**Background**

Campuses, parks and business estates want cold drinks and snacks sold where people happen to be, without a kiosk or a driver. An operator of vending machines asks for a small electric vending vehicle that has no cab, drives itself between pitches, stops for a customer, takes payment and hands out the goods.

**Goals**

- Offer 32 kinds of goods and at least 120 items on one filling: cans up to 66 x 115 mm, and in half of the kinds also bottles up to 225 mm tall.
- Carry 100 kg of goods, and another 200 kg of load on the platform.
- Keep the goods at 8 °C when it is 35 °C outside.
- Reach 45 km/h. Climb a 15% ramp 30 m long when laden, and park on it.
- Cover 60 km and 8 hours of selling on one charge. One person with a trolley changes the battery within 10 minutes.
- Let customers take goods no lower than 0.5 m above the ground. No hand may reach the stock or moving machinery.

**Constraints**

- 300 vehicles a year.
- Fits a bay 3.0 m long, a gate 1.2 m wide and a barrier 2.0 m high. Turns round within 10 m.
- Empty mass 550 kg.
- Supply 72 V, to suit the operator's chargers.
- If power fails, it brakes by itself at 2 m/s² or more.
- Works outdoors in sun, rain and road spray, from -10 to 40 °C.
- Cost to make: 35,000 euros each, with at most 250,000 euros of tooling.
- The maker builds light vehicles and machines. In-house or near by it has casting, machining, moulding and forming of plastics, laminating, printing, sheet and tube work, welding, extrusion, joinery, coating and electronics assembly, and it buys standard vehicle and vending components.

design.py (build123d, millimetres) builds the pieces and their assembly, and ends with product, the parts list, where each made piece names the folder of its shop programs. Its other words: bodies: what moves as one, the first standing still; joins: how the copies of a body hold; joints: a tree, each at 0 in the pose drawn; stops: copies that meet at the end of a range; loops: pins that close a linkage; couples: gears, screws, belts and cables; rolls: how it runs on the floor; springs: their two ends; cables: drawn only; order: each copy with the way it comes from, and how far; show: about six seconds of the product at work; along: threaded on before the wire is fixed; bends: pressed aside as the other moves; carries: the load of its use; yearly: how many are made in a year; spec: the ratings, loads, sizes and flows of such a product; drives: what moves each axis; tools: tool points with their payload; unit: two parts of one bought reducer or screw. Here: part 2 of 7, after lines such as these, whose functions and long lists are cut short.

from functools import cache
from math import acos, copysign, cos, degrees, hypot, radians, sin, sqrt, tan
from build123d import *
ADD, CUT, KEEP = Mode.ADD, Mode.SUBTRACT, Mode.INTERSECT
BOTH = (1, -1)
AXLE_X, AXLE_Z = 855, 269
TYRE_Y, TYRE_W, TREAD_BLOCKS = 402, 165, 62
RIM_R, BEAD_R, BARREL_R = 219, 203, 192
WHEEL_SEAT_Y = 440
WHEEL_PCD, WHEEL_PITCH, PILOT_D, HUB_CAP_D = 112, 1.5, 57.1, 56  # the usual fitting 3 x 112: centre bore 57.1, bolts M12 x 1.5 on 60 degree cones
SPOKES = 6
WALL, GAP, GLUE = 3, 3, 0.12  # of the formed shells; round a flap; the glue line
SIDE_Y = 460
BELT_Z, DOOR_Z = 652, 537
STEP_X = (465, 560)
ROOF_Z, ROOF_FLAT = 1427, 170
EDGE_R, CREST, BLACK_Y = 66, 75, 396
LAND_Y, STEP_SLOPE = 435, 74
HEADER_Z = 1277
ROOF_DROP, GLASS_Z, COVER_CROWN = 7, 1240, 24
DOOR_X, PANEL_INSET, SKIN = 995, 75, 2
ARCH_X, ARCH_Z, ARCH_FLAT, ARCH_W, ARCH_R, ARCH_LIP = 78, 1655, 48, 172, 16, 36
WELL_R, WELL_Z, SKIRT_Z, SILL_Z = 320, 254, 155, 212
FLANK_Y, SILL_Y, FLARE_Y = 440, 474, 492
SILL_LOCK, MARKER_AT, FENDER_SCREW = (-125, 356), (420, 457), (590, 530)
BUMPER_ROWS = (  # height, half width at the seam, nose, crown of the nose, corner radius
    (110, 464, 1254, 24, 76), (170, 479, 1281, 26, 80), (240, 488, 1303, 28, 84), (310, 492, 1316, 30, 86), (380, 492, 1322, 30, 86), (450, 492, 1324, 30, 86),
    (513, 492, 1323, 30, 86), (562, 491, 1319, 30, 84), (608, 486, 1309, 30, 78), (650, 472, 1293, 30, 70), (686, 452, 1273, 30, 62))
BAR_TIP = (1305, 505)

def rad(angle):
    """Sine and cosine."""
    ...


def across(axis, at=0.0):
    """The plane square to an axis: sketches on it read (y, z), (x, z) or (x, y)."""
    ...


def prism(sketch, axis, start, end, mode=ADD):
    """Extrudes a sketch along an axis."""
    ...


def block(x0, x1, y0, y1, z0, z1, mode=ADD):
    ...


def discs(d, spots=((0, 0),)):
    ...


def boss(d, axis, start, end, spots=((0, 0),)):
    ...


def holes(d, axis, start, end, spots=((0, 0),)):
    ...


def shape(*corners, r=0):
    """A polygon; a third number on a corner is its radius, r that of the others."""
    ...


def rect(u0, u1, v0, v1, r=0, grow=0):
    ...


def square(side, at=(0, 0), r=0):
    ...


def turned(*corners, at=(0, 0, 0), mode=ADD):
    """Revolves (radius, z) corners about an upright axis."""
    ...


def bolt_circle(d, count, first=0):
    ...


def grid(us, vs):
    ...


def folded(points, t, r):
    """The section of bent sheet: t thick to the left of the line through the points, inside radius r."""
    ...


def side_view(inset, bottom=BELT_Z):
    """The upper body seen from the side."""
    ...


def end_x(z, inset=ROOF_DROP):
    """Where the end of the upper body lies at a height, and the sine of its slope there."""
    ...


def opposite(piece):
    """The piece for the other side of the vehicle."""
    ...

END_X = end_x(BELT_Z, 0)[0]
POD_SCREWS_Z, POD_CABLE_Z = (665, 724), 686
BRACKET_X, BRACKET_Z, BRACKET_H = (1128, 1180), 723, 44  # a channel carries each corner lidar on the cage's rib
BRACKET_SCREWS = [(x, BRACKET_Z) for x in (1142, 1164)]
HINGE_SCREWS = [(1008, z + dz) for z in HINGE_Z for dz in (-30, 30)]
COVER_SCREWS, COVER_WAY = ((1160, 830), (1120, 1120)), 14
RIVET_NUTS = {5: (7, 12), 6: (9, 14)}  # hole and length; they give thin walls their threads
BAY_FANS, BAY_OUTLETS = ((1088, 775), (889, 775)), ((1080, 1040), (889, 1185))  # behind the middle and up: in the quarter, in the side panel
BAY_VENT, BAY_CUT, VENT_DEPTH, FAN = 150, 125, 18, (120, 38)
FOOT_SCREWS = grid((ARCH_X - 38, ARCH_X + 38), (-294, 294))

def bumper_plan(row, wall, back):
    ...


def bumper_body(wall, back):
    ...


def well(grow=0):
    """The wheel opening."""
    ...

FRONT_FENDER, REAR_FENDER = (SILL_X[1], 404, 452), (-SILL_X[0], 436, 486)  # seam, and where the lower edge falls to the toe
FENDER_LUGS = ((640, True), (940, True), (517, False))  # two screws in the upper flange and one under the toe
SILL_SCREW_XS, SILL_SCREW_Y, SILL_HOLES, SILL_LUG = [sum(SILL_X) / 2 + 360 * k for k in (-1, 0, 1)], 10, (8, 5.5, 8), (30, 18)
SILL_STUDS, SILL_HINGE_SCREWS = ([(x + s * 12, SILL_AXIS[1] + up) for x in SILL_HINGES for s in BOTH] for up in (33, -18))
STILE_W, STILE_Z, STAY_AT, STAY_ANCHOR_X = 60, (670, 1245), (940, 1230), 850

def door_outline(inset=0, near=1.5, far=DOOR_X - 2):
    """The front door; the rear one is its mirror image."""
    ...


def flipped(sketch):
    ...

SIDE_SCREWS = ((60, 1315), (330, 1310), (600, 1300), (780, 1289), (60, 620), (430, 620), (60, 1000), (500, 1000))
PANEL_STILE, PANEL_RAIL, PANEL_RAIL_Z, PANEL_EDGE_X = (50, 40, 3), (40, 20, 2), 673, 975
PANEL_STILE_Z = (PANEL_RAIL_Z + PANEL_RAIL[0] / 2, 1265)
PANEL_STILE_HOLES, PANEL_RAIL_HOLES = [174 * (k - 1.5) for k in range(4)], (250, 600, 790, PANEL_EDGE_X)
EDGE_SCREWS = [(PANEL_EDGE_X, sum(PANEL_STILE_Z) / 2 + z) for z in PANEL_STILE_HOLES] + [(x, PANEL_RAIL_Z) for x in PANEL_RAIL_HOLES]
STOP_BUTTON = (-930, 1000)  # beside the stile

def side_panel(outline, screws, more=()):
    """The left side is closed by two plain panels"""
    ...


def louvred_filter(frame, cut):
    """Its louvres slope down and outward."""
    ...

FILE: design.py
def make_bay_outlet():
    """Two clips catch behind the panel."""
    plain, wall = louvred_filter(BAY_VENT, BAY_CUT), BAY_CUT / 2 - 0.3
    with BuildPart() as p:
        add(plain)
        for side in BOTH:
            prism(shape((side * wall, -SKIN), (side * (wall + 0.8), -SKIN), (side * wall, -SKIN - 6)), "y", -10, 10)
    return p.part


def make_bay_fan():
    grille, (side, depth) = make_bay_outlet(), FAN
    with BuildPart() as p:
        add(grille)
        prism(square(side, r=6) - (discs(side - 6) - discs(44) - rect(-side, side, -3, 3) - rect(-3, 3, -side, side)), "z", -VENT_DEPTH - depth, -VENT_DEPTH)
    return p.part


def make_rear_side_panel():
    outline = door_outline() - square(BAY_CUT, BAY_FANS[1]) - square(BAY_CUT, BAY_OUTLETS[1])
    return side_panel(flipped(outline), [(-x, z) for x, z in (*SIDE_SCREWS, *EDGE_SCREWS)], [(22.3, STOP_BUTTON)])


# ---------------------------------------------------------------- chassis frame
TUBE, TUBE_WALL, BEAM_WALL = 40, 2, 3
FLOOR_Z, TOP_RAIL_Z, BEAM_Z, DECK_Z = 180, 515, 555, 595  # undersides
DECK_T, FLANK_T, LUG_T, SOCKET_T, ANGLE_T, STRIP_T = 3, 2, 5, 3, 4, 4
DECK_TOP = DECK_Z + DECK_T
FRAME_Y, FRAME_X, RAIL_GAUGE = FLANK_Y - FLANK_T, 1225, 110
BAY_X, END_BEAM_Y = 480, 330
POST_X, ARM_SPREAD = 1008, 60
BEAM_XS = (-POST_X, -560, -175, 560, POST_X)  # the middle one lies by the middle of the goods rack
CAGE_BOLT_Y, FORMER_BOLT_Y = (345, 380), 200
UNDERTRAY_ROW = (-300, 0, 300)  # its screws along each sill tube and floor beam
BATTERY_X, BATTERY_Y, BATTERY_Z = 349, (-370, 425), (228, 506)
BATTERY_BOLT, BATTERY_EAR = (366.5, 245), 8  # x and z of the two screws that draw the pack's ears against the flank; the ears' thickness
HOOK_T, HOOK_Y, HOOK_Z, HOOK_SLOPE = 12, (-412, -376), 243, 15  # the same screws drive its toes under two hooks, which wedge it down
STRIP_AT, STRIP_SCREWS, M4_SINK = 22, (-340, 0, 340), 9.5
BAR_POST, BAR_POST_D, FENDER_BOSS = (1205, 28), 25, (16, 16)  # x and length; diameter and thread
LINER_R, LINER_T, LINER_Y = 353, 1.5, 330
LINER_AT = (AXLE_X - 5, 230)  # passes between the cage beam and the tyre at full lock and full bump
MARKER_WAY = 16
BATTERY_AXIS, BATTERY_HINGES = (FLANK_Y + 7, SILL_Z - 7), (-265, 265)
BATTERY_HINGE_SCREWS = [(x + s * 16, FLOOR_Z + 11) for x in BATTERY_HINGES for s in BOTH]


def tube_section(side, wall):
    with BuildSketch() as s:
        RectangleRounded(side, side, 2 * wall)
        RectangleRounded(side - 2 * wall, side - 2 * wall, wall, mode=CUT)
    return s.sketch


def tube(side, wall, length):
    """Square tube along x, about its middle."""
    with BuildPart() as p:
        prism(tube_section(side, wall), "x", -length / 2, length / 2)
    return p.part


def drilled_tube(side, wall, length, d, spots):
    """The same, with holes in its upper wall."""
    plain = tube(side, wall, length)
    with BuildPart() as p:
        add(plain)
        holes(d, "z", 0, side, [(x, 0) for x in spots])
    return p.part


def make_sill_tube():
    plain = tube(TUBE, TUBE_WALL, 2 * BAY_X)
    with BuildPart() as p:
        add(plain)
        holes(3.4, "y", 0, TUBE, [(x, z - FLOOR_Z - TUBE / 2) for x, z in BATTERY_HINGE_SCREWS])
        holes(3.4, "z", -TUBE, 0, grid(UNDERTRAY_ROW, [0]))
    return p.part


def make_floor_beam():
    return drilled_tube(TUBE, TUBE_WALL, 2 * (FRAME_Y - TUBE), 3.4, UNDERTRAY_ROW)


def make_nose_rail():
    return tube(TUBE, TUBE_WALL, FRAME_X - BAY_X)


def make_frame_post():
    return tube(TUBE, TUBE_WALL, TOP_RAIL_Z - FLOOR_Z - TUBE)


def make_top_rail():
    return tube(TUBE, TUBE_WALL, 2 * (FRAME_X - TUBE))


def make_end_beam():
    return drilled_tube(TUBE, BEAM_WALL, 2 * END_BEAM_Y, RIVET_NUTS[6][0], (-FORMER_BOLT_Y, 0, FORMER_BOLT_Y))


def make_deck_beam():
    return tube(TUBE, TUBE_WALL, 2 * FRAME_Y)


def make_cage_beam():
    return drilled_tube(TUBE, BEAM_WALL, 2 * FRAME_Y, RIVET_NUTS[6][0], [s * y for y in CAGE_BOLT_Y for s in BOTH])


def plate(outline, t, *drilled, openings=()):
    """Flat sheet on z = 0; each of drilled is a diameter and its places."""
    with BuildPart() as p:
        prism(outline, "z", 0, t)
        for opening in openings:
            prism(opening, "z", 0, t, CUT)
        for d, spots in drilled:
            holes(d, "z", 0, t, spots)
    return p.part


def make_rail_gusset():
    outline = shape((-BAY_X, 330), (-BAY_X, TOP_RAIL_Z), (-950, TOP_RAIL_Z), (-950, TOP_RAIL_Z - 12), (-BAY_X - 14, 330))
    return plate(outline, LUG_T, (70, [(-BAY_X - 80, 440)]))


def make_flank_plate():
    half = [(POST_X + 20, 420), (POST_X + 20, BELT_Z - 6, 6), (DOOR_X, BELT_Z - 6), (DOOR_X, BELT_Z - 1), (STEP_X[1], BELT_Z - 1, 40), (STEP_X[0], DOOR_Z - 1, 20)]
    half = [(REAR_FENDER[2] - 12, FLOOR_Z), (REAR_FENDER[2] + 8, SKIRT_Z + 2), (AXLE_X - WELL_R, SKIRT_Z + 2), *half]
    outline = shape(*half, *[(-c[0], *c[1:]) for c in half[::-1]])
    opening = rect(-BATTERY_X - 5, BATTERY_X + 5, FLOOR_Z + TUBE + 1, BATTERY_Z[1] + 5, 6)
    return plate(outline, FLANK_T, (4.5, BATTERY_HINGE_SCREWS), (9, [(s * BATTERY_BOLT[0], BATTERY_BOLT[1]) for s in BOTH]), (MARKER_WAY, [MARKER_AT]), openings=[well(2), flipped(well(2)), opening])


def make_wheel_liner():
    ring = discs(2 * (LINER_R + LINER_T)) - discs(2 * LINER_R)
    with BuildPart() as p:
        prism(ring & shape((0, 0), (-400, 0), (-400, 400), (400, 400), (400, 0)), "y", LINER_Y, FRAME_Y)
    return p.part


def make_fender_boss():
    length = FLARE_Y - WALL - FLANK_Y
    with BuildPart() as p:
        boss(FENDER_BOSS[0], "z", 0, length)
        holes(5, "z", length - FENDER_BOSS[1] - 3, length)
        holes(6, "z", length - FENDER_BOSS[1], length)
    return p.part


def make_battery_rail():
    with BuildPart() as p:
        prism(shape((0, 0), (TUBE, 0), (TUBE, ANGLE_T), (ANGLE_T, ANGLE_T), (ANGLE_T, TUBE), (0, TUBE)), "x", 4 - FRAME_Y, FRAME_Y - 4)
        holes(4, "z", 0, ANGLE_T, [(x, STRIP_AT) for x in STRIP_SCREWS])
    return p.part


def wedge(y):
    """A point of the slope that hook and toe share."""
    return y, HOOK_Z + (y - HOOK_Y[0]) * tan(radians(HOOK_SLOPE))


def make_battery_hook():
    (throat, nose), back, foot = HOOK_Y, 4 - FRAME_Y, FLOOR_Z + TUBE + ANGLE_T
    return plate(shape((back, foot), (throat, foot), (*wedge(throat), 3), (*wedge(nose), 3), (nose, foot + 46, 6), (back, foot + 46, 10)), HOOK_T)


def make_slide_strip():
    with BuildPart() as p:
        prism(rect(-410, 410, -15, 15, 5), "z", 0, STRIP_T)
        with Locations([(x, 0, STRIP_T) for x in STRIP_SCREWS]):
            CounterSinkHole(2.25, M4_SINK / 2, counter_sink_angle=90)
    return p.part


CHARGE_AT, ISOLATOR_AT, PLUG_AT = (-205, 325), (-45, 330), (150, 330)


def make_socket_plate():
    return plate(rect(-330, 240, FLOOR_Z + TUBE, 400, 5), SOCKET_T, (44, [CHARGE_AT]), (25, [ISOLATOR_AT]), (4, SILL_HINGE_SCREWS), (6.6, [(PLUG_AT[0] + s * 50, PLUG_AT[1]) for s in BOTH]))


# The undertray is screwed on all four sides, and grows and shrinks under wide washers
UNDERTRAY_SCREWS = grid((TUBE / 2 - BAY_X, BAY_X - TUBE / 2), UNDERTRAY_ROW) + grid(UNDERTRAY_ROW, (TUBE / 2 - FRAME_Y, FRAME_Y - TUBE / 2))
UNDERTRAY_HOLE, UNDERTRAY_WASHER = 10, (20, 5.3, 1.5)


def make_undertray():
    return plate(rect(-BAY_X, BAY_X, -FRAME_Y, FRAME_Y, 20), WALL, (UNDERTRAY_HOLE, UNDERTRAY_SCREWS))


def make_undertray_washer():
    return sleeve(*UNDERTRAY_WASHER, 0)


FORMER_ROW, FORMER_T, FORMER_WING = BUMPER_ROWS[6], 25, 1125
BUMPER_WEB_T, BUMPER_WEB_Y, BUMPER_WEB_TURN = 10, 290, 6  # turned to meet the bumper squarely
BUMPER_WEBS = [Plane((FRAME_X - TUBE / 2, s * BUMPER_WEB_Y, 0), x_dir=(1, 0, 0), z_dir=(0, -1, 0)).rotated((0, 0, s * BUMPER_WEB_TURN)) for s in BOTH]


def make_bumper_former():
    """Bumper and mask are bonded to its broad edge, and come off with it after three screws."""
    plan = Pos(0, 0, -FORMER_ROW[0]) * bumper_plan(FORMER_ROW, (WALL + 0.2, WALL + 0.2), DOOR_X)
    outline = (plan & rect(FORMER_WING, 1400, -500, 500)) - rect(DOOR_X, FRAME_X - TUBE, -SIDE_Y, SIDE_Y, 30)
    return plate(outline, FORMER_T, (6.6, [(FRAME_X - TUBE / 2, y) for y in (-FORMER_BOLT_Y, 0, FORMER_BOLT_Y)]),
                 openings=[rect(FRAME_X + 12, FRAME_X + 52, s * 30, s * 110, 10) for s in BOTH])


def make_bumper_web():
    """Stays the bumper from the former down to its skirt."""
    place, top = BUMPER_WEBS[0], TOP_RAIL_Z - FORMER_T
    inside = Pos(-0.2, 0) * place.to_local_coords(section(bumper_body(WALL, DOOR_X - 40), place))
    return plate(shape((-15, top), (130, top), (130, SKIRT_Z + 10), (50, SKIRT_Z + 10), (-15, top - 130, 60)) & inside, BUMPER_WEB_T, openings=[rect(20, 50, top - 135, top - 18, 12)])


def make_bar_post():
    with BuildPart() as p:
        boss(BAR_POST_D, "z", 0, BAR_POST[1])
        holes(8, "z", 0, BAR_POST[1])
    return p.part


BAR_BOW, BAR_SIDE, BAR_T = 56, 22, 10
BAR_SOFT, BAR_TUBE, BAR_ARC, BAR_LEAD = 35, 20, 24, 6  # the rubber stands so far ahead of the steel tube; the degrees that this spans; the hole for the lead
BAR_PLATE_Z, BAR_R = FLOOR_Z - BAR_POST[1], (BAR_TIP[1] ** 2 + BAR_BOW ** 2) / (2 * BAR_BOW)
BAR_TUBE_X, BAR_TUBE_R = (size - BAR_SOFT - BAR_TUBE / 2 for size in (BAR_TIP[0] + BAR_BOW, BAR_R))


def bar_band(width, y0, y1):
    centre = [(BAR_TIP[0] + BAR_BOW - BAR_R, 0)]
    return (discs(2 * BAR_R, centre) - discs(2 * (BAR_R - width), centre)) & rect(1200, 1400, y0, y1)


def make_bar_carrier():
    """A rolled tube, about its middle, that backs the contact strip from end to end."""
    centre = Axis((-BAR_TUBE_R, 0, 0), (0, 0, 1))
    with BuildPart() as p:
        revolve((Plane.XZ * tube_section(BAR_TUBE, TUBE_WALL)).rotate(centre, -BAR_ARC / 2), centre, BAR_ARC)
        holes(BAR_LEAD, "x", -BAR_TUBE, BAR_TUBE)
    return p.part


def make_bar_arm():
    return plate(rect(-20, BAR_TUBE_X - BAR_POST[0], -20, 20, 5), BAR_T, (9, [(0, 0)]))


def make_contact_strip():
    """It switches after 5 of squeeze and gives 18 more; its round ends cover those of the tube."""
    tip, tube_end = BAR_TIP[1], (BAR_R - BAR_SOFT) * rad(BAR_ARC / 2)[0] + 1
    with BuildSketch() as plan:
        add([bar_band(BAR_SOFT, -tip, tip), *[bar_band(BAR_SOFT + BAR_TUBE, s * tube_end, s * tip) for s in BOTH]])
        ends = plan.vertices().group_by(Axis.Y)
        fillet(ends[0] + ends[-1], 20)
    with BuildPart() as p:
        prism(plan.sketch, "z", 0, BAR_SIDE)
        chamfer(p.edges().group_by(Axis.Z)[-1], 3)
    return p.part


# ---------------------------------------------------------------- front suspension and steering
PIVOT_Y, KINGPIN_Y, LOWER_Z, UPPER_Z = 155, 325, 190, 385
ARM_L, ARM_T = KINGPIN_Y - PIVOT_Y, 10
# Each pivot is a bonded rubber bush: the bolt clamps its steel sleeve in the fork, and only the rubber twists. The forks are welded on spacers in a jig;
# an eye stands 3 clear of each cheek, so the rubber takes up what the welding leaves
EYE_D, EYE_BORE, EYE_L, PIN_D, SLEEVE_D = 36, 28, 34, 10, 16
BALL_D, BALL_NECK, BALL_SHANK, BALL_DROP, BALL_THREAD = 25, 14, 32, 28, 24
TAPER_D, TAPER = 16, 1 / 10  # ball stud seat, ISO 7803
ARM_BOSS, BOSS_SEAT = (48, 38, 20), -9  # the ring that a ball joint is pressed into; its underside, from the ball
STEER_ARM, RACK_X, RACK_TRAVEL, PINION_R = (110, 20), AXLE_X - 120, 52, 9
RACK_D, TIE_TUBE, TIE_THREAD, TIE_SET, JAM_NUT = 24, (22, 5), 24, 2, (21, 7)  # TIE_SET: thread left free at each end for setting the toe
RACK_Z, PINION_X = UPPER_Z, RACK_X - RACK_D / 2 - PINION_R
TIE_L = hypot(AXLE_X - STEER_ARM[0] - RACK_X, ARM_L - STEER_ARM[1])
KNUCKLE_T, WEB_Y = 12, 354
CALIPER_BOLTS = [(-70, s * 45) for s in BOTH]
STRUT_RUN, STRUT_FOOT, STRUT_GAP = (100, 302), (270, 228), 29
STRUT_L, SEATS = hypot(*STRUT_RUN), (72, 42)  # spring seats from the lower and the upper eye
SPRING_OD, FRONT_WIRE, REAR_WIRE = 58, 9, 7.5
SPRING_L = round(STRUT_L - sum(SEATS))
DAMPER_TOP, BUMP_TRAVEL, PACKER = 215, 27, 10  # the stroke to the bump stop keeps the tyre off its arch; in front a packer shortens it
LUG_HOLE = (40, 5)
RACK_BOLTS = grid((-34, 34), (RACK_Z - 22, RACK_Z + 22))
RACK_PLATE_X = AXLE_X - ARM_SPREAD - TUBE / 2 - LUG_T


def make_pivot_plate():
    inner, notch = RAIL_GAUGE, RAIL_GAUGE + TUBE / 2
    outline = shape((notch, LOWER_Z - 18, 3), (PIVOT_Y + 18, LOWER_Z - 18, 16), (PIVOT_Y + 18, LOWER_Z + 16, 12), (notch + 14, LOWER_Z + 50, 20), (notch + 14, UPPER_Z - 50, 20),
                    (PIVOT_Y + 18, UPPER_Z - 16, 12), (PIVOT_Y + 18, UPPER_Z + 18, 16), (inner, UPPER_Z + 18, 3), (inner, FLOOR_Z + TUBE + 6, 3), (notch, FLOOR_Z + TUBE + 6))
    return plate(outline, LUG_T, (PIN_D + 0.5, [(PIVOT_Y, LOWER_Z), (PIVOT_Y, UPPER_Z)]))


def lug(base, hole):
    u, v = hole
    return plate(shape((0, -base / 2), (u + 16, v - 16, 13), (u + 16, v + 16, 13), (0, base / 2)), LUG_T, (PIN_D + 0.2, [hole]))


def make_frame_lug():
    return lug(TUBE, LUG_HOLE)


ARM_LUG_HOLE = (STRUT_FOOT[1] - LOWER_Z - ARM_T / 2, 4)
ARM_THROAT = (111, 98)  # from the pivot, in the middle and at the corner: the spring passes through the upper wishbone down to full rebound


def make_arm_lug():
    return lug(24, ARM_LUG_HOLE)


def make_rack_plate():
    return plate(rect(2 - RAIL_GAUGE, RAIL_GAUGE - 2, RACK_Z - 40, RACK_Z + 40, 5), LUG_T, (9, RACK_BOLTS))


def make_wishbone_leg():
    x0, x1, y0 = ARM_SPREAD - EYE_L / 2, ARM_SPREAD + EYE_L / 2, EYE_D / 2
    outline = shape((x0, y0), (x1, y0), (x1 - 12, 84, 40), (30, ARM_L - 8), (4, ARM_L - 8), (4, ARM_THROAT[0]), (28, ARM_THROAT[1], 12), (x0, 70, 24))
    return plate(outline - discs(ARM_BOSS[0], [(0, ARM_L)]), ARM_T)


def sleeve(d, bore, length, edge=0.5):
    with BuildPart() as p:
        boss(d, "z", 0, length)
        holes(bore, "z", 0, length)
        if edge:
            chamfer(p.edges().filter_by(GeomType.CIRCLE), edge)
    return p.part


def make_arm_eye():
    return sleeve(EYE_D, EYE_BORE, EYE_L)


def make_arm_boss():
    return sleeve(*ARM_BOSS)


def make_tie_rod():
    """The inner end, z = 0, has a left-hand thread, so that turning the rod sets the toe."""
    length = round(TIE_L - AXIAL_SHANK - BALL_SHANK - 2 * (TIE_SET + JAM_NUT[1]), 1)
    with BuildPart() as p:
        boss(TIE_TUBE[0], "z", 0, length)
        holes(TIE_TUBE[0] - 2 * TIE_TUBE[1], "z", 0, length)
        holes(14, "z", 0, TIE_THREAD)
        holes(14, "z", length - TIE_THREAD, length)
    return p.part


def make_pivot_bush():
    return sleeve(EYE_BORE + 0.04, SLEEVE_D + 0.1, EYE_L)


def make_pivot_sleeve():
    return sleeve(SLEEVE_D, PIN_D + 0.1, TUBE)


def make_ball_housing():
    """The ball's centre is the origin. The wheel's load presses the flange against the wishbone's ring."""
    r, top = ARM_BOSS[1] / 2 + 0.03, BOSS_SEAT + ARM_BOSS[2]
    with BuildPart() as p:
        turned((0, 0), (9.5, -8), (13, BOSS_SEAT - 3), (r + 3, BOSS_SEAT - 3), (r + 3, BOSS_SEAT), (r, BOSS_SEAT), (r, top), (r - 5, top + 7), (0, top + 7))
        Sphere(BALL_D / 2 + 0.05, mode=CUT)
    return p.part


def make_rod_end():
    """The ball's centre is the origin; the shank points along x."""
    with BuildPart() as p:
        turned((0, -8), (18, -8), (18, 10), (13, 16), (0, 16))
        boss(20, "x", BALL_D / 2, BALL_SHANK)
        boss(14, "x", BALL_SHANK, BALL_SHANK + BALL_THREAD)
        Sphere(BALL_D / 2 + 0.05, mode=CUT)
    return p.part


STUD_THREAD = (0.5 - BALL_DROP - KNUCKLE_T, -BALL_DROP - 28)


def make_ball_stud():
    """The nut draws its taper home; a key in its end holds it meanwhile."""
    (start, end), neck, r = STUD_THREAD, BALL_NECK / 2, TAPER_D / 2
    boot = [(neck, -17), (12, -21), (12, 0.5 - BALL_DROP), (r, 0.5 - BALL_DROP)]
    with BuildPart() as p:
        Sphere(BALL_D / 2)
        turned((0, -5), (neck, -5), *boot, (r, -BALL_DROP), (r + (start + BALL_DROP) * TAPER / 2, start), (6, start), (6, end), (0, end))
        prism(hexagon(5), "z", end, end + 5, CUT)
    return p.part


def taper_seats(top, spots):
    for u, v in spots:
        turned((0, 0), (TAPER_D / 2, 0), ((TAPER_D - KNUCKLE_T * TAPER) / 2, -KNUCKLE_T), (0, -KNUCKLE_T), at=(u, v, top), mode=CUT)


HUB_FACE, PILOT_L = 4, 12  # from the wheel's seat: the rear hubs' washer, the pilot's end
HUB_DRAW, HUB_THREAD = 1, (24, 33)  # each shaft ends so far short of its washer, which thus clamps what it carries; the centre bolt's thread and hole
HUB_WASHER_T = 10  # it spans the shaft's end, and stays flat under the centre bolt's preload
WEB_Z = (LOWER_Z - BALL_DROP - AXLE_Z, UPPER_Z - BALL_DROP - KNUCKLE_T - AXLE_Z)
SPINDLE_D, COLLAR_D, BEARING = 25, 33, (25, 52, 15)
HUB_UNIT, HUB_LIP, HUB_BORE = (25, 52, 43), 7, 44  # a car's sealed double-row taper roller unit, in the middle of the tyre, between a shoulder and a circlip
HUB_UNIT_Z = [TYRE_Y - WHEEL_SEAT_Y - s * HUB_UNIT[2] / 2 for s in BOTH]
HUB_BACK = HUB_UNIT_Z[0] - HUB_LIP


def make_knuckle_web():
    (z0, z1), (x, z) = WEB_Z, CALIPER_BOLTS[0]
    outline = shape((-35, z0), (35, z0), (35, z1), (-35, z1), (x - 15, z + 14, 14), (x - 15, -z - 14, 14), (-35, -z - 24, 10))
    return plate(outline, KNUCKLE_T, (COLLAR_D + 0.2, [(0, 0)]), (11, CALIPER_BOLTS))


def seat_plate(outline, spots):
    with BuildPart() as p:
        prism(outline, "z", 0, KNUCKLE_T)
        taper_seats(KNUCKLE_T, spots)
    return p.part


def make_knuckle_foot():
    back = WEB_Y + KNUCKLE_T - KINGPIN_Y
    return seat_plate(shape((-35, back), (35, back), (35, 20, 10), (16, -20, 14), (-16, -20, 14), (-35, 20, 10)), [(0, 0)])


def make_left_steering_arm():
    back, (x, y) = WEB_Y + KNUCKLE_T - KINGPIN_Y, STEER_ARM
    outline = shape((-35, back), (35, back), (35, 20, 10), (16, -20, 14), (-40, -16, 60), (-x - 14, -y - 20, 14), (-x - 20, 14 - y, 14))
    return seat_plate(outline, [(0, 0), (-x, -y)])


def make_right_steering_arm():
    return opposite(make_left_steering_arm())


def make_spindle():
    """Wheel pieces have their axis along z, outward from the wheel's seat."""
    root, r, collar, tip = WEB_Y - WHEEL_SEAT_Y - 3, SPINDLE_D / 2 - 0.01, HUB_UNIT_Z[0], HUB_UNIT_Z[1] - HUB_DRAW
    with BuildPart() as p:
        turned((0, root), (COLLAR_D / 2 - 1, root), (COLLAR_D / 2, root + 1), (COLLAR_D / 2, collar), (r, collar), (r, tip - 1), (r - 1, tip), (0, tip))
        holes(12, "z", tip - HUB_THREAD[0], tip)
        holes(10.2, "z", tip - HUB_THREAD[1], tip)
    return p.part


HUB_FLANGE, DISC_HAT = (136, -18), 6
WHEEL_BOLTS = bolt_circle(WHEEL_PCD, 3, 60)
CONE_R, CONE_Z = 10.5, 12.5  # the wide end of a wheel bolt's seat
BOLT_CONE = ((6, CONE_Z - (CONE_R - 6) / tan(radians(30))), (CONE_R, CONE_Z))


def hub_outside(back, r):
    d, z = HUB_FLANGE
    pilot = PILOT_D / 2 - 0.05
    return [(r - 1, back), (r, back + 1), (r, z), (d / 2 - 1, z), (d / 2, z + 1), (d / 2, -DISC_HAT - 1), (d / 2 - 1, -DISC_HAT), (pilot, -DISC_HAT), (pilot, PILOT_L - 1), (pilot - 1, PILOT_L)]


def front_hub_blank():
    r, shoulder = HUB_UNIT[1] / 2 - 0.015, HUB_UNIT_Z[1]
    with BuildPart() as p:
        turned(*hub_outside(HUB_BACK, 34), (HUB_BORE / 2 + 0.5, PILOT_L), (HUB_BORE / 2, PILOT_L - 0.5), (HUB_BORE / 2, shoulder), (r, shoulder), (r, HUB_BACK + 0.5), (r + 0.5, HUB_BACK))
    return p.part


def make_front_hub():
    blank = front_hub_blank()
    with BuildPart() as p:
        add(blank)
        holes(CLIP_GROOVE[0], "z", HUB_UNIT_Z[0] - CLIP_GROOVE[1], HUB_UNIT_Z[0])
        holes(12, "z", HUB_FLANGE[1], 0, WHEEL_BOLTS)
    return p.part


def make_hub_washer():
    return plate(discs(COLLAR_D), HUB_WASHER_T, (13, [(0, 0)]))


def bearing_ring(d, bore, width):
    return sleeve(d, bore, width, 0)


def make_wheel_bearing_inner():
    return bearing_ring(33.6, BEARING[0], BEARING[2])


def make_wheel_bearing_outer():
    return bearing_ring(BEARING[1], 34.2, BEARING[2])


def make_hub_bearing_inner():
    return bearing_ring(37, HUB_UNIT[0], HUB_UNIT[2])


def make_hub_bearing_outer():
    return bearing_ring(HUB_UNIT[1], 37.2, HUB_UNIT[2])


def make_brake_disc():
    with BuildPart() as p:
        turned((PILOT_D / 2 + 0.1, 0), (74, 0), (75, -1), (75, -32), (118, -32), (118, -42), (70, -42), (70, -DISC_HAT), (PILOT_D / 2 + 0.1, -DISC_HAT))
        holes(13.5, "z", -DISC_HAT, 0, WHEEL_BOLTS)
    return p.part


CALIPER_BACK = WEB_Y + KNUCKLE_T - WHEEL_SEAT_Y


def make_caliper():
    with BuildPart() as p:
        prism((discs(276) - discs(172)) & rect(-150, 0, -56, 56), "z", CALIPER_BACK + 4, -10)
        fillet(p.edges().filter_by(Axis.Z), 12)
        chamfer(p.edges().group_by(Axis.Z)[-1], 4)
        prism(rect(-112, -58, -58, 58, 12), "z", CALIPER_BACK, CALIPER_BACK + 18)
        boss(36, "z", CALIPER_BACK - 14, CALIPER_BACK + 4, [(-106, 0)])
        prism(rect(-108, -80, -13, 13, 6), "z", -30, 0, CUT)
        holes(241, "z", -42.3, -31.7)
        holes(10, "z", CALIPER_BACK, CALIPER_BACK + 18, CALIPER_BOLTS)
    return p.part


def make_wheel():
    root = shape((-27, 6), (27, 6), (27, 24), (6, 38), (-6, 38), (-27, 24))
    tip = shape((-19, 16), (19, 16), (19, 30), (4, 39), (-4, 39), (-19, 30))
    valve = round_unit((0, 0), (6, 0), (4, 12), (4, 20), (5, 20), (5, 30, 1.5), (0, 30))
    with BuildPart() as spoke:
        loft([across("x", 34) * root, across("x", BEAD_R - 2) * tip])
    with BuildPart() as p:
        turned((BARREL_R + 5, -114), (RIM_R, -114), (RIM_R, -109), (BEAD_R, -106), (BEAD_R, -84), (BARREL_R + 4, -74), (BARREL_R + 4, 0), (BEAD_R, 10), (BEAD_R, 32),
               (RIM_R, 35), (RIM_R, 41), (RIM_R - 5, 41), (BEAD_R - 4, 34), (BARREL_R, 2), (BARREL_R, -76))
        turned((0, 0), (74, 0), (74, 14), (40, 32), (30, 39.5), (0, 41))
        with PolarLocations(0, SPOKES, 30):
            add(spoke.part)
        holes(PILOT_D, "z", 0, 24)
        holes(13.5, "z", 0, 40, WHEEL_BOLTS)
        holes(30, "z", CONE_Z, 45, WHEEL_BOLTS)
        for u, v in WHEEL_BOLTS:
            turned((0, 0), *BOLT_CONE, (0, CONE_Z), at=(u, v, 0), mode=CUT)
        prism(discs(HUB_CAP_D + 2) - discs(HUB_CAP_D), "z", 37, 45, CUT)  # seam of the centre cap
        add(Pos(BARREL_R + 3, 0, 12) * Rot(0, -55, 0) * valve)
    return p.part


def make_wheel_bolt():
    with BuildPart() as p:
        turned((0, HUB_FLANGE[1]), (6, HUB_FLANGE[1]), *BOLT_CONE, (CONE_R, CONE_Z + 2), (0, CONE_Z + 2))
        prism(hexagon(17), "z", CONE_Z + 2, CONE_Z + 13)
    return p.part


def make_tyre():
    z0, z1 = TYRE_Y - TYRE_W / 2 - WHEEL_SEAT_Y, TYRE_Y + TYRE_W / 2 - WHEEL_SEAT_Y
    mid, r = (z0 + z1) / 2, AXLE_Z
    grooves = [c for g in (-36, 0, 36) for c in ((r, mid + g - 3), (r - 5, mid + g - 3), (r - 5, mid + g + 3), (r, mid + g + 3))]
    with BuildPart() as notches:  # across both shoulders
        for s in BOTH:
            prism(shape(*[(r - down, mid + s * out) for down, out in ((-2, 46), (4, 46), (4, 64), (16, 80), (16, 86), (-2, 86))]), "y", -2, 2)
    with BuildPart() as p:
        turned((BEAD_R, -106), (RIM_R, -109), (RIM_R + 4, z0 + 3), (r - 24, z0 - 0.5, 30), (r, z0 + 12, 16), *grooves, (r, z1 - 12, 16), (r - 24, z1 + 0.5, 30), (RIM_R + 4, z1 - 3), (RIM_R, 35), (BEAD_R, 32),
               (BEAD_R, 22), (r - 30, z1 - 8, 14), (r - 12, z1 - 22, 10), (r - 12, z0 + 22, 10), (r - 30, z0 + 8, 14), (BEAD_R, -96))
        with PolarLocations(0, TREAD_BLOCKS):
            add(notches.part, mode=CUT)
    return p.part


def damper_eye(z):
    """With its rubber bush."""
    boss(32, "x", 2.5 - STRUT_GAP / 2, STRUT_GAP / 2 - 2.5, [(0, z)])
    holes(SLEEVE_D + 0.1, "x", -20, 20, [(0, z)])


def make_damper_sleeve():
    return sleeve(SLEEVE_D, PIN_D + 0.1, STRUT_GAP)


def make_damper_body():
    """The lower eye is the origin; its pin lies along x."""
    with BuildPart() as p:
        turned((0, 10), (9, 10), (9, 34), (18, 40), (18, SEATS[0] - 6), (SPRING_OD / 2 + 1, SEATS[0] - 4), (SPRING_OD / 2 + 1, SEATS[0]), (18, SEATS[0]), (18, DAMPER_TOP), (6.05, DAMPER_TOP), (6.05, 50), (0, 50))
        damper_eye(0)
    return p.part


def make_damper_rod():
    seat = SEATS[0] + SPRING_L
    with BuildPart() as p:
        turned((0, 110), (6, 110), (6, DAMPER_TOP + BUMP_TRAVEL), (12, DAMPER_TOP + BUMP_TRAVEL), (15, seat), (SPRING_OD / 2 + 1, seat), (SPRING_OD / 2 + 1, seat + 4), (9, seat + 8), (9, STRUT_L - 10), (0, STRUT_L - 10))
        damper_eye(STRUT_L)
    return p.part


def make_bump_packer():
    return sleeve(24, 11.6, PACKER, 0)


def make_front_spring():
    return sleeve(SPRING_OD, SPRING_OD - 2 * FRONT_WIRE, SPRING_L, 0)


def make_rear_spring():
    return sleeve(SPRING_OD, SPRING_OD - 2 * REAR_WIRE, SPRING_L, 0)


RACK_COLLAR, CUFF = PIVOT_Y - 23, 6  # the collar stops the rack, and carries a cuff of the bellows
SERVO_Z, RACK_TUBE, RACK_STOP = RACK_Z + 40, 38, RACK_COLLAR - RACK_TRAVEL
RACK_END, AXIAL_FLATS, AXIAL_THREAD, AXIAL_SHANK = RACK_COLLAR + CUFF, 30, 16, 40  # an axial ball joint is screwed into each end, in line with the rack
SERVO_BOLTS = grid((PINION_X - 28, PINION_X + 28), (-28, 28))

def make_rack_housing():
    with BuildPart() as p:
        boss(RACK_TUBE, "y", -RACK_STOP, RACK_STOP, [(RACK_X, RACK_Z)])
        block(RACK_X + 14, RACK_PLATE_X, -45, 45, RACK_Z - 32, RACK_Z + 32)
        boss(36, "z", RACK_Z - 28, SERVO_Z, [(PINION_X, 0)])
        prism(rect(PINION_X - 38, PINION_X + 38, -38, 38, 8), "z", SERVO_Z - 8, SERVO_Z)
        holes(RACK_D + 0.1, "y", -RACK_STOP, RACK_STOP, [(RACK_X, RACK_Z)])
        holes(2 * PINION_R, "z", RACK_Z - 22, SERVO_Z, [(PINION_X, 0)])
        holes(8, "x", RACK_PLATE_X - 16, RACK_PLATE_X, RACK_BOLTS)
        holes(6, "z", SERVO_Z - 8, SERVO_Z, SERVO_BOLTS)
    return p.part


def make_rack():
    with BuildPart() as p:
        boss(RACK_D, "y", -RACK_END, RACK_END, [(RACK_X, RACK_Z)])
        for side in BOTH:
            boss(RACK_TUBE, "y", side * RACK_COLLAR, side * RACK_END, [(RACK_X, RACK_Z)])
            holes(14, "y", side * RACK_END, side * (RACK_END - AXIAL_THREAD - 4), [(RACK_X, RACK_Z)])
    return p.part


def make_axial_socket():
    """The ball's centre is the origin; z points out along the rack."""
    foot = RACK_END - PIVOT_Y
    with BuildPart() as p:
        turned((0, foot - AXIAL_THREAD), (7, foot - AXIAL_THREAD), (7, foot), (16.5, foot), (16.5, 3), (13, 7), (0, 7))
        block(-AXIAL_FLATS / 2, AXIAL_FLATS / 2, -RACK_TUBE, RACK_TUBE, foot - AXIAL_THREAD, BALL_D, KEEP)
        Sphere(BALL_D / 2 + 0.05, mode=CUT)
    return p.part


def make_axial_stud():
    with BuildPart() as p:
        Sphere(BALL_D / 2)
        boss(BALL_NECK, "z", 0, AXIAL_SHANK + BALL_THREAD)
    return p.part


def make_rack_bellows():
    """Clipped to the housing and to the rack's collar; its folds work between 28 and 132 long, and would unfold to 149."""
    start, folds, depth, wall, r = 52, 9, 7, 1.2, RACK_TUBE / 2
    pleats = [(r + depth * (k % 2), start + (RACK_COLLAR - start) * k / (2 * folds)) for k in range(2 * folds + 1)]
    inside = [(r, start - CUFF), *pleats, (r, RACK_COLLAR + CUFF)]
    return round_unit(*inside, *[(u + wall, v) for u, v in inside[::-1]])


def d_shaft(d, flat):
    """A round section with one flat."""
    return discs(d) & rect(-d, d, -d, flat - d / 2)


def make_pinion():
    with BuildPart() as p:
        boss(2 * PINION_R - 0.1, "z", RACK_Z - 21.8, SERVO_Z)
        prism(d_shaft(14, 12), "z", SERVO_Z, SERVO_Z + 40)
    return p.part


def make_steering_servo():
    with BuildPart() as p:
        prism(rect(-38, 38, -38, 38, 8), "z", 0, 10)
        boss(62, "z", 10, 62)
        boss(40, "x", -60, 20, [(22, 40)])
        boss(76, "x", -190, -56, [(22, 40)])
        boss(46, "z", 62, 74)  # angle sensor
        holes(30.2, "z", 0, 56)
        holes(6.6, "z", 0, 80, grid((-28, 28), (-28, 28)))
        holes(12, "z", 10, 80, grid((-28, 28), (-28, 28)))
    return p.part


def make_steering_output():
    with BuildPart() as p:
        boss(30, "z", 0.2, 55.8)
        prism(d_shaft(14, 12), "z", 0, 56, CUT)
    return p.part


# ---------------------------------------------------------------- rear axle
SWING_AT, SWING_Y = (-BAY_X - LUG_HOLE[0], FLOOR_Z + TUBE / 2 + LUG_HOLE[1]), 275
REAR_TOP = (-POST_X - LUG_HOLE[1], BEAM_Z - LUG_HOLE[0])
REAR_FOOT = (REAR_TOP[0] + STRUT_RUN[0], REAR_TOP[1] - STRUT_RUN[1])
CASE_Y, AXLE_D, AXLE_BORE, AXLE_END, FLANGE_T, SHAFT_D = 55, 60, 44, 401, 10, 30
GEAR_R = (17, 51, 21, 69)  # motor pinion, two on the layshaft, final wheel
FINAL_RATIO, GEAR_EFFICIENCY = GEAR_R[1] * GEAR_R[3] / (GEAR_R[0] * GEAR_R[2]), 0.95
LAY_X, MOTOR_X = -AXLE_X + GEAR_R[2] + GEAR_R[3], -AXLE_X + sum(GEAR_R)
SWING_EYE, SWING_FORK, SWING_SLEEVE_D = (60, 52, STRUT_GAP + 2 * LUG_T), 50, 20
DAMPER_RELIEF = (10, 39, 15)  # from the damper's lower eye, and its radius: the trailing arms stand back from the damper's tube down to full rebound
SPIGOT_D, SPIGOT_L = 58, 5  # centres each axle tube in the gear case
AXLE_BOLTS, MOTOR_BOLTS, PARK_BOLTS = bolt_circle(96, 6, 30), bolt_circle(196, 4, 45), bolt_circle(145, 3, 90)
PARK_D, PARK_L, PARK_DISC = 165, 66, 124
CLIP_GROOVE, CLIP_LIP = (55, 2.15), 4.5  # DIN 472 for a bore of 52; the tube reaches so far past its bearing
SHAFT_Y = (8, WHEEL_SEAT_Y + HUB_FACE - HUB_DRAW)
SPLINE_MODULE, SPLINE_TEETH, SPLINE_ANGLE = 25.4 / 24, 22, 30  # involute spline ANSI B92.1, 22 teeth, 24/48 pitch, 30 degrees, flat root, side fit, as in the differential's side gears
SPLINE_ROOT = 1.11  # in modules under the pitch circle: the shafts' gaps are hobbed deeper than the standard needs
SPLINE_R = SPLINE_MODULE * SPLINE_TEETH / 2
RELIEF_D, RELIEF_L, RELIEF_FLANK, SHAFT_CONE = 20.9, 9, (2.5, 4.5), (66, 78)  # the hob runs out in a relief behind each spline
SPLINE_YS = ((SHAFT_Y[0], CASE_Y - SPIGOT_L), (AXLE_END + 24, SHAFT_Y[1]))
RELIEF_YS = (SPLINE_YS[0][1] + RELIEF_L / 2, SPLINE_YS[1][0] - RELIEF_L / 2)
SPLINE_D, HOBBED_D = 2 * SPLINE_R + SPLINE_MODULE, 25.32  # the ends are hobbed oversize; then the teeth's tips and the bearing's seat are ground
SHAFT_GROUND = ((SPLINE_D, SHAFT_Y[0], RELIEF_YS[0]), (SPINDLE_D + 0.01, AXLE_END - BEARING[2], RELIEF_YS[1]), (SPLINE_D, RELIEF_YS[1], SHAFT_Y[1]))


def make_trailing_arm():
    (px, pz), (fx, fz), (ahead, up, r) = SWING_AT, REAR_FOOT, DAMPER_RELIEF
    outline = shape((px + 36, pz - 43, 35), (px + 36, pz + 30, 35), (-AXLE_X + 10, AXLE_Z + 46, 44), (-AXLE_X - 36, AXLE_Z + 30, 30), (fx + ahead, fz + up, r),
                    (fx - 22, fz + 6, 16), (fx - 10, fz - 20, 14), (-AXLE_X + 60, AXLE_Z - 52, 200))
    return plate(outline, LUG_T, (AXLE_D + 0.3, [(-AXLE_X, AXLE_Z)]), (SWING_EYE[0] + 0.3, [SWING_AT]), (PIN_D + 0.2, [REAR_FOOT]))


ARM_WEB = 278


def make_arm_web():
    """Ties each pair of trailing arms into an I-beam that bears the side force."""
    return plate(rect(0, ARM_WEB, -STRUT_GAP / 2, STRUT_GAP / 2), LUG_T)


def make_swing_eye():
    return sleeve(*SWING_EYE)


def make_swing_bush():
    d, length = SWING_EYE[1:]
    plain = sleeve(d + 0.06, SWING_SLEEVE_D + 0.1, length)
    with BuildPart() as p:
        add(plain)
        prism((discs(d - 8) - discs(d - 22)) & rect(-12, 12, -d, d), "z", 0, length, CUT)
    return p.part


def make_swing_sleeve():
    return sleeve(SWING_SLEEVE_D, PIN_D + 0.1, SWING_FORK)


def bored_axle_tube():
    r, w, end = BEARING[1] / 2 - 0.01, BEARING[2], AXLE_END + CLIP_LIP
    nose, pilot = CASE_Y - SPIGOT_L, SPIGOT_D / 2 - 0.02
    with BuildPart() as p:
        turned((AXLE_BORE / 2, nose), (pilot - 1, nose), (pilot, nose + 1), (pilot, CASE_Y + 1), (AXLE_D / 2, CASE_Y + 1),
               (AXLE_D / 2, end - 0.5), (AXLE_D / 2 - 0.5, end), (r + 0.5, end), (r, end - 0.5), (r, AXLE_END - w), (AXLE_BORE / 2, AXLE_END - w))
    return p.part


def make_axle_tube():
    bored = bored_axle_tube()
    with BuildPart() as p:
        add(bored)
        holes(CLIP_GROOVE[0], "z", AXLE_END, AXLE_END + CLIP_GROOVE[1])
    return p.part


def make_circlip():
    with BuildPart() as p:
        boss(CLIP_GROOVE[0], "z", 0, 2)
        holes(46, "z", 0, 2, [(0.5, 0)])
        block(0, 30, -3, 3, 0, 2, CUT)
    return p.part


def make_axle_flange():
    return plate(discs(132), FLANGE_T, (AXLE_D + 0.3, [(0, 0)]), (11, AXLE_BOLTS))


def make_caliper_plate():
    x, z = CALIPER_BOLTS[0]
    return plate(shape((48, -44, 40), (48, 44, 40), (x - 15, z + 16, 14), (x - 15, -z - 16, 14)), KNUCKLE_T, (AXLE_D + 0.3, [(0, 0)]), (11, CALIPER_BOLTS))


def spline(under, over, play=0):
    """The toothed section, from so many modules under the pitch circle to so many over it."""
    def flank(rise):
        r, angle = SPLINE_R + rise * SPLINE_MODULE, radians(SPLINE_ANGLE)
        there = acos(SPLINE_R * cos(angle) / r)
        return r, 90 / SPLINE_TEETH + degrees(tan(angle) - angle - tan(there) + there + play / 2 / r)

    rings = [bolt_circle(2 * r, SPLINE_TEETH, -side * a) for side in BOTH for r, a in map(flank, (-under, 0, over)[::side])]
    return shape(*[corner for tooth in zip(*rings) for corner in tooth])


def spline_bore():
    return spline(0.5, 0.675, 0.05)


def half_shaft_blank():
    (y0, y1), r, shoulder, lead = SHAFT_Y, HOBBED_D / 2, AXLE_END - BEARING[2], 1.5
    with BuildPart() as p:
        turned((0, y0), (r - lead, y0), (r, y0 + lead), (r, SHAFT_CONE[0]), (SHAFT_D / 2, SHAFT_CONE[1]), (SHAFT_D / 2, shoulder), (r, shoulder), (r, y1 - lead), (r - lead, y1), (0, y1))
        holes(12, "z", y1 - HUB_THREAD[0], y1)
        holes(10.2, "z", y1 - HUB_THREAD[1], y1)
    return p.part


def make_half_shaft():
    blank, gaps = half_shaft_blank(), discs(SHAFT_D) - spline(SPLINE_ROOT, 0.6)
    r, half, (rise, run) = RELIEF_D / 2, RELIEF_L / 2, RELIEF_FLANK
    with BuildPart() as p:
        add(blank)
        for y in RELIEF_YS:
            turned((r, -half, 0.8), (r, half, 0.8), (r + rise, half + run), (r + rise, -half - run), at=(0, 0, y), mode=CUT)
        for ends in SPLINE_YS:
            prism(gaps, "z", *ends, CUT)
        for d, *ends in SHAFT_GROUND:
            prism(discs(SHAFT_D) - discs(d), "z", *ends, CUT)
    return p.part


def rear_hub_blank():
    """A plain bore behind the spline centres it on the shaft."""
    back, step, r, minor = AXLE_END - WHEEL_SEAT_Y, SPLINE_YS[1][0] + 1 - WHEEL_SEAT_Y, SPINDLE_D / 2 + 0.02, SPLINE_R - SPLINE_MODULE / 2
    with BuildPart() as p:
        turned((r + 0.5, back), (17, back), (17, back + 0.5), (20, back + 0.5), (20, back + CLIP_LIP + 1), *hub_outside(back + CLIP_LIP + 1, 25), (22, PILOT_L), (22, HUB_FACE),
               (minor, HUB_FACE), (minor, step + 1), (r, step), (r, back + 0.5))
    return p.part


def make_rear_hub():
    blank = rear_hub_blank()
    with BuildPart() as p:
        add(blank)
        prism(spline_bore(), "z", AXLE_END - WHEEL_SEAT_Y, HUB_FACE, CUT)
        holes(12, "z", HUB_FLANGE[1], 0, WHEEL_BOLTS)
    return p.part


def make_gear_case():
    span = sum(GEAR_R)
    outside = shape((-84, -78, 76), (span + 116, -116, 104), (span + 116, 116, 104), (-84, 78, 76))
    room = discs(146) + discs(108, [(LAY_X + AXLE_X, 0)]) + discs(40, [(span, 0)])
    with BuildPart() as p:
        prism(outside, "z", -CASE_Y, CASE_Y)
        prism(room, "z", -36, 36, CUT)
        holes(44.1, "z", -CASE_Y, CASE_Y)
        holes(20.1, "z", -48, 48, [(LAY_X + AXLE_X, 0)])
        holes(30.1, "z", -CASE_Y, CASE_Y, [(span, 0)])
        for side in BOTH:
            holes(SPIGOT_D, "z", side * (CASE_Y - SPIGOT_L - 0.5), side * CASE_Y)
            holes(10, "z", side * (CASE_Y - 16), side * CASE_Y, AXLE_BOLTS)
        holes(8, "z", -CASE_Y, 16 - CASE_Y, [(span + u, v) for u, v in MOTOR_BOLTS])
        holes(8, "z", CASE_Y - 16, CASE_Y, [(span + u, v) for u, v in PARK_BOLTS])
    return p.part


def side_gear(crown):
    with BuildPart() as p:
        turned((0, 0.1), (28, 0.1), (28, 35.8), (22, 35.8), (22, SPLINE_YS[0][1] - 1), (0, SPLINE_YS[0][1] - 1))
        if crown:
            boss(2 * GEAR_R[3] - 0.2, "z", 6, 32)
        prism(spline_bore(), "z", SHAFT_Y[0] - 1, CASE_Y, CUT)
    return p.part


def make_final_wheel():
    return side_gear(True)


def make_side_gear():
    return side_gear(False)


def make_layshaft():
    with BuildPart() as p:
        boss(20, "z", -47.8, 47.8)
        boss(2 * GEAR_R[1] - 0.2, "z", -30, -10)
        boss(2 * GEAR_R[2] - 0.2, "z", 4, 34)
    return p.part


def make_input_shaft():
    with BuildPart() as p:
        boss(30, "z", -CASE_Y, CASE_Y)
        boss(2 * GEAR_R[0] - 0.2, "z", -35.8, -8)
        prism(d_shaft(19, 17), "z", 20, CASE_Y, CUT)
        prism(d_shaft(20, 17), "z", -CASE_Y - 36, -CASE_Y)
    return p.part


MOTOR_D, MOTOR_L = 164, 186


def make_motor_stator():
    with BuildPart() as p:
        boss(MOTOR_D, "z", 0, MOTOR_L - 16)
        boss(90, "z", MOTOR_L - 16, MOTOR_L)  # resolver
        boss(40, "z", 0, 10, MOTOR_BOLTS)
        with PolarLocations(MOTOR_D / 2, 20, 9):
            Box(10, 4, MOTOR_L - 26, align=(Align.CENTER, Align.CENTER, Align.MIN))
        block(-40, 40, MOTOR_D / 2 - 6, MOTOR_D / 2 + 26, 60, 140)  # terminal box
        holes(25.1, "z", 0, MOTOR_L - 8)
        holes(89, "z", 24, 146)
        holes(9, "z", 0, 12, MOTOR_BOLTS)
    return p.part


def make_motor_rotor():
    with BuildPart() as p:
        boss(25, "z", 0, MOTOR_L - 8.2)
        boss(88, "z", 24.2, 145.8)
        prism(d_shaft(19, 17), "z", -33, 0)
    return p.part


def make_parking_brake():
    with BuildPart() as p:
        turned((0, PARK_L), (PARK_D / 2 - 2, PARK_L), (PARK_D / 2, PARK_L - 2), (PARK_D / 2, 0), (PARK_DISC / 2 + 0.1, 0), (PARK_DISC / 2 + 0.1, 38), (0, 38))
        holes(9, "z", 0, PARK_L, PARK_BOLTS)
    return p.part


def make_parking_disc():
    with BuildPart() as p:
        boss(PARK_DISC, "z", 1, 37.8)
        boss(28, "z", 0, 1)
        prism(d_shaft(20, 17), "z", 0, 38, CUT)
    return p.part


# ---------------------------------------------------------------- cage
CAGE, CAGE_WALL, FOOT_T, RIB_T = 30, 3, 6, 5
CAGE_Y, CAGE_Z = LAND_Y - WALL, HEADER_Z - 2  # its outer face; the underside of its top rails
CAGE_MID, RIB_Y, RIB_X = CAGE_Y - CAGE / 2, 388, 1200
ROOF_BEAD, HEADER_BEAD = 6, 3  # the plastic grows in the sun by 4.6 at each end of the roof and by 2.3 at those of a header: thick beads give so far
CANT_Y, BEAD_X = CAGE_MID - HEADER_BEAD, 850
COVER_STILE_T, INSERT_HOLE, INSERT_FLANGE = 12, 6.6, (9, 1)  # the hole is 0.5 under the insert's knurl
STIFFENER, STIFFENER_XS, STIFFENER_BEAD = (25, 2), (-790, -590, -390, -190, 370, 590, 790), 12  # they follow the roof, and are bonded to it from rib to rib
POST_L, POST_FACE = CAGE_Z - DECK_TOP - FOOT_T, POST_X - CAGE / 2
DISPLAY, DISPLAY_Z = (640, 160, 14), 950
DISPLAY_SCREWS = grid((-290, 290), (-45, 45))


def make_cage_foot():
    return plate(rect(-20, 20, CAGE_BOLT_Y[0] - 15, CAGE_Y, 4), FOOT_T, (6.6, [(0, y) for y in CAGE_BOLT_Y]))


def make_cage_post():
    middle = CAGE_Z - POST_L / 2
    return drilled_tube(CAGE, CAGE_WALL, POST_L, RIVET_NUTS[5][0], [z - middle for x, z in HINGE_SCREWS])


def make_cant_rail():
    plain = drilled_tube(CAGE, CAGE_WALL, 2 * POST_X + CAGE, RIVET_NUTS[5][0], (-STAY_ANCHOR_X, STAY_ANCHOR_X))
    with BuildPart() as p:
        add(plain)
        holes(RIVET_NUTS[6][0], "z", 0, CAGE, [(x, 0) for x, y in KEEPER_SCREWS])
    return p.part


def make_panel_stile():
    """An angle along x, about its middle: the leg on y = 0 is welded to a post, the panel lies on z = 0."""
    (deep, wide, t), half = PANEL_STILE, (PANEL_STILE_Z[1] - PANEL_STILE_Z[0]) / 2
    with BuildPart() as p:
        prism(shape((0, 0), (wide, 0), (wide, t), (t, t), (t, deep), (0, deep)), "x", -half, half)
        holes(RIVET_NUTS[6][0], "z", 0, t, [(x, POST_FACE - PANEL_EDGE_X) for x in PANEL_STILE_HOLES])
    return p.part


# The left fenders' upper screws pass through the panel rail
DRIVER_WAY, FENDER_WAYS = 11.5, [(s * x, FLANK_Y + SILL_SCREW_Y - SIDE_Y + SKIN + PANEL_RAIL[1] / 2) for s in BOTH for x, upper in FENDER_LUGS if upper]


def make_panel_rail():
    wide, deep, t = PANEL_RAIL
    with BuildSketch() as section:
        RectangleRounded(wide, deep, 2 * t)
        RectangleRounded(wide - 2 * t, deep - 2 * t, t, mode=CUT)
    with BuildPart() as p:
        prism(section.sketch, "x", -POST_FACE, POST_FACE)
        holes(RIVET_NUTS[6][0], "z", 0, deep, [(s * x, 0) for s in BOTH for x in PANEL_RAIL_HOLES])
        holes(DRIVER_WAY, "y", -wide, wide, FENDER_WAYS)
    return p.part


def make_rail_bead():
    return plate(rect(*SHELL_X, PANEL_RAIL_Z - 9, PANEL_RAIL_Z + 9), SIDE_Y - SKIN - PANEL_RAIL[1] - LAND_Y)


BULKHEAD_FLANGE, STAY_WAY = 27, (900, 1260)


def make_bulkhead():
    """Walls the boards and the 72 V box off from the rear doorway; the door's stay runs through its slot."""
    (x, z), back = STAY_WAY, BULKHEAD_FLANGE - CAGE_Y
    with BuildPart() as p:
        prism(folded([(-POST_FACE, back), (-POST_FACE, -CAGE_Y), (SHELL_X[0], -CAGE_Y), (SHELL_X[0], back)], SKIN, SKIN), "z", DECK_TOP, CAGE_Z)
        block(-POST_FACE, 8 - POST_FACE, -CAGE_Y, back, DECK_TOP, DECK_TOP + FOOT_T + 4, CUT)
        prism(rect(-x - 14, 14 - x, z - 6, z + 6, 5), "y", -CAGE_Y, back, CUT)
    return p.part


def make_roof_stiffener():
    return tube(*STIFFENER, 2 * RIB_Y)


def make_stiffener_bead():
    return plate(rect(-RIB_Y, RIB_Y, -STIFFENER_BEAD / 2, STIFFENER_BEAD / 2), ROOF_BEAD)


def make_roof_bow():
    return drilled_tube(CAGE, CAGE_WALL, 2 * CANT_Y - CAGE, RIVET_NUTS[6][0], [y + FOOT_HOLE for y in UPRIGHT_YS])


RIB_HOLES = [(x, 1350) for x in (-560, -220, -110, 0, 110, 220, 560)]


def cover_ears():
    return [rect(x - 14, end_x(z, 25)[0], z - 14, z + 14, 6) for x, z in COVER_SCREWS]


def make_roof_rib():
    """It stands back for the bead under the roof; the end covers lie on its edge."""
    skin = ROOF_DROP + WALL + 0.1
    with BuildSketch() as s:
        add(side_view(skin, DECK_TOP) & rect(-1300, 1300, 500, GLASS_Z))
        add(side_view(skin + ROOF_BEAD, DECK_TOP))
        add(side_view(END_X - RIB_X, 500) & rect(-1300, 1300, 400, CAGE_Z + CAGE), mode=CUT)
        add(rect(-POST_X - CAGE / 2 - 2, POST_X + CAGE / 2 + 2, 1000, CAGE_Z + CAGE, 2), mode=CUT)
        add(rect(-RIB_X, RIB_X, 500, DISPLAY_Z + 70), mode=CUT)
        for ear in cover_ears():
            add([ear, flipped(ear)])
        add(rect(BRACKET_X[0], RIB_X + 10, BRACKET_Z - BRACKET_H / 2 + 3, BRACKET_Z + BRACKET_H / 2 - 3, 6))
    return plate(s.sketch, RIB_T, (5, BRACKET_SCREWS), (50, RIB_HOLES), (24, [(RIB_X, POD_CABLE_Z)]), (6, [(e * x, z) for e in BOTH for x, z in COVER_SCREWS]))


def make_roof_bead():
    skin = ROOF_DROP + WALL + 0.1
    return plate((side_view(skin) - side_view(skin + ROOF_BEAD)) & rect(-1300, 1300, GLASS_Z + 2, ROOF_Z), BLACK_Y - RIB_Y)


def make_header_bead():
    return plate(rect(-BEAD_X, BEAD_X, CAGE_Z + 6, CAGE_Z + CAGE - 6), HEADER_BEAD)


def make_edge_seal():
    """Runs between the white surround and the black roof and covers."""
    return plate(side_view(0.5, BELT_Z + 2) - side_view(ROOF_DROP + WALL), 2)


def make_cover_stile():
    """Bonded inside an end cover; its ears are screwed to the rib, through holes behind the quarter panel."""
    skin = ROOF_DROP + WALL + 0.05
    return plate(((side_view(skin) - side_view(skin + 30)) & rect(0, 1300, BELT_Z + 60, GLASS_Z - 30)) + cover_ears(), COVER_STILE_T, (INSERT_HOLE, COVER_SCREWS))


def make_cover_insert():
    """Melted in from the stile's inner face, so that the screw draws its flange against the plastic; the knurl's teeth are left off"""
    (d, t), r = INSERT_FLANGE, INSERT_HOLE / 2 + 0.04
    return round_unit((2.5, -t), (d / 2, -t), (d / 2, 0), (r, 0), (r, COVER_STILE_T), (2.5, COVER_STILE_T))


def make_arch_beam():
    """Carries the arch from rib to rib, and is the point from which the roof grows."""
    with BuildPart() as p:
        prism(folded([(60, -30), (60, 0), (-60, 0), (-60, -30)], WALL, WALL), "y", -RIB_Y, RIB_Y)
        holes(RIVET_NUTS[6][0], "z", -WALL, 0, [(x - ARCH_X, y) for x, y in FOOT_SCREWS])
    return p.part


def make_display_carrier():
    return plate(rect(-RIB_Y - RIB_T, RIB_Y + RIB_T, DISPLAY_Z - 60, DISPLAY_Z + 60, 3), WALL, (4.5, [(u, DISPLAY_Z + v) for u, v in DISPLAY_SCREWS]),
                 openings=[rect(-250, 250, DISPLAY_Z - 35, DISPLAY_Z + 35, 15)])


def make_display():
    w, h, t = DISPLAY
    with BuildPart() as p:
        block(-w / 2, w / 2, -h / 2, h / 2, 0, t)
        holes(4, "z", 0, 10, DISPLAY_SCREWS)
    return p.part


def make_panel_boss():
    length = SIDE_Y - SKIN - LAND_Y
    with BuildPart() as p:
        turned((3, 0), (11, 0), (11, 2), (7, 2), (7, length), (3, length))
    return p.part
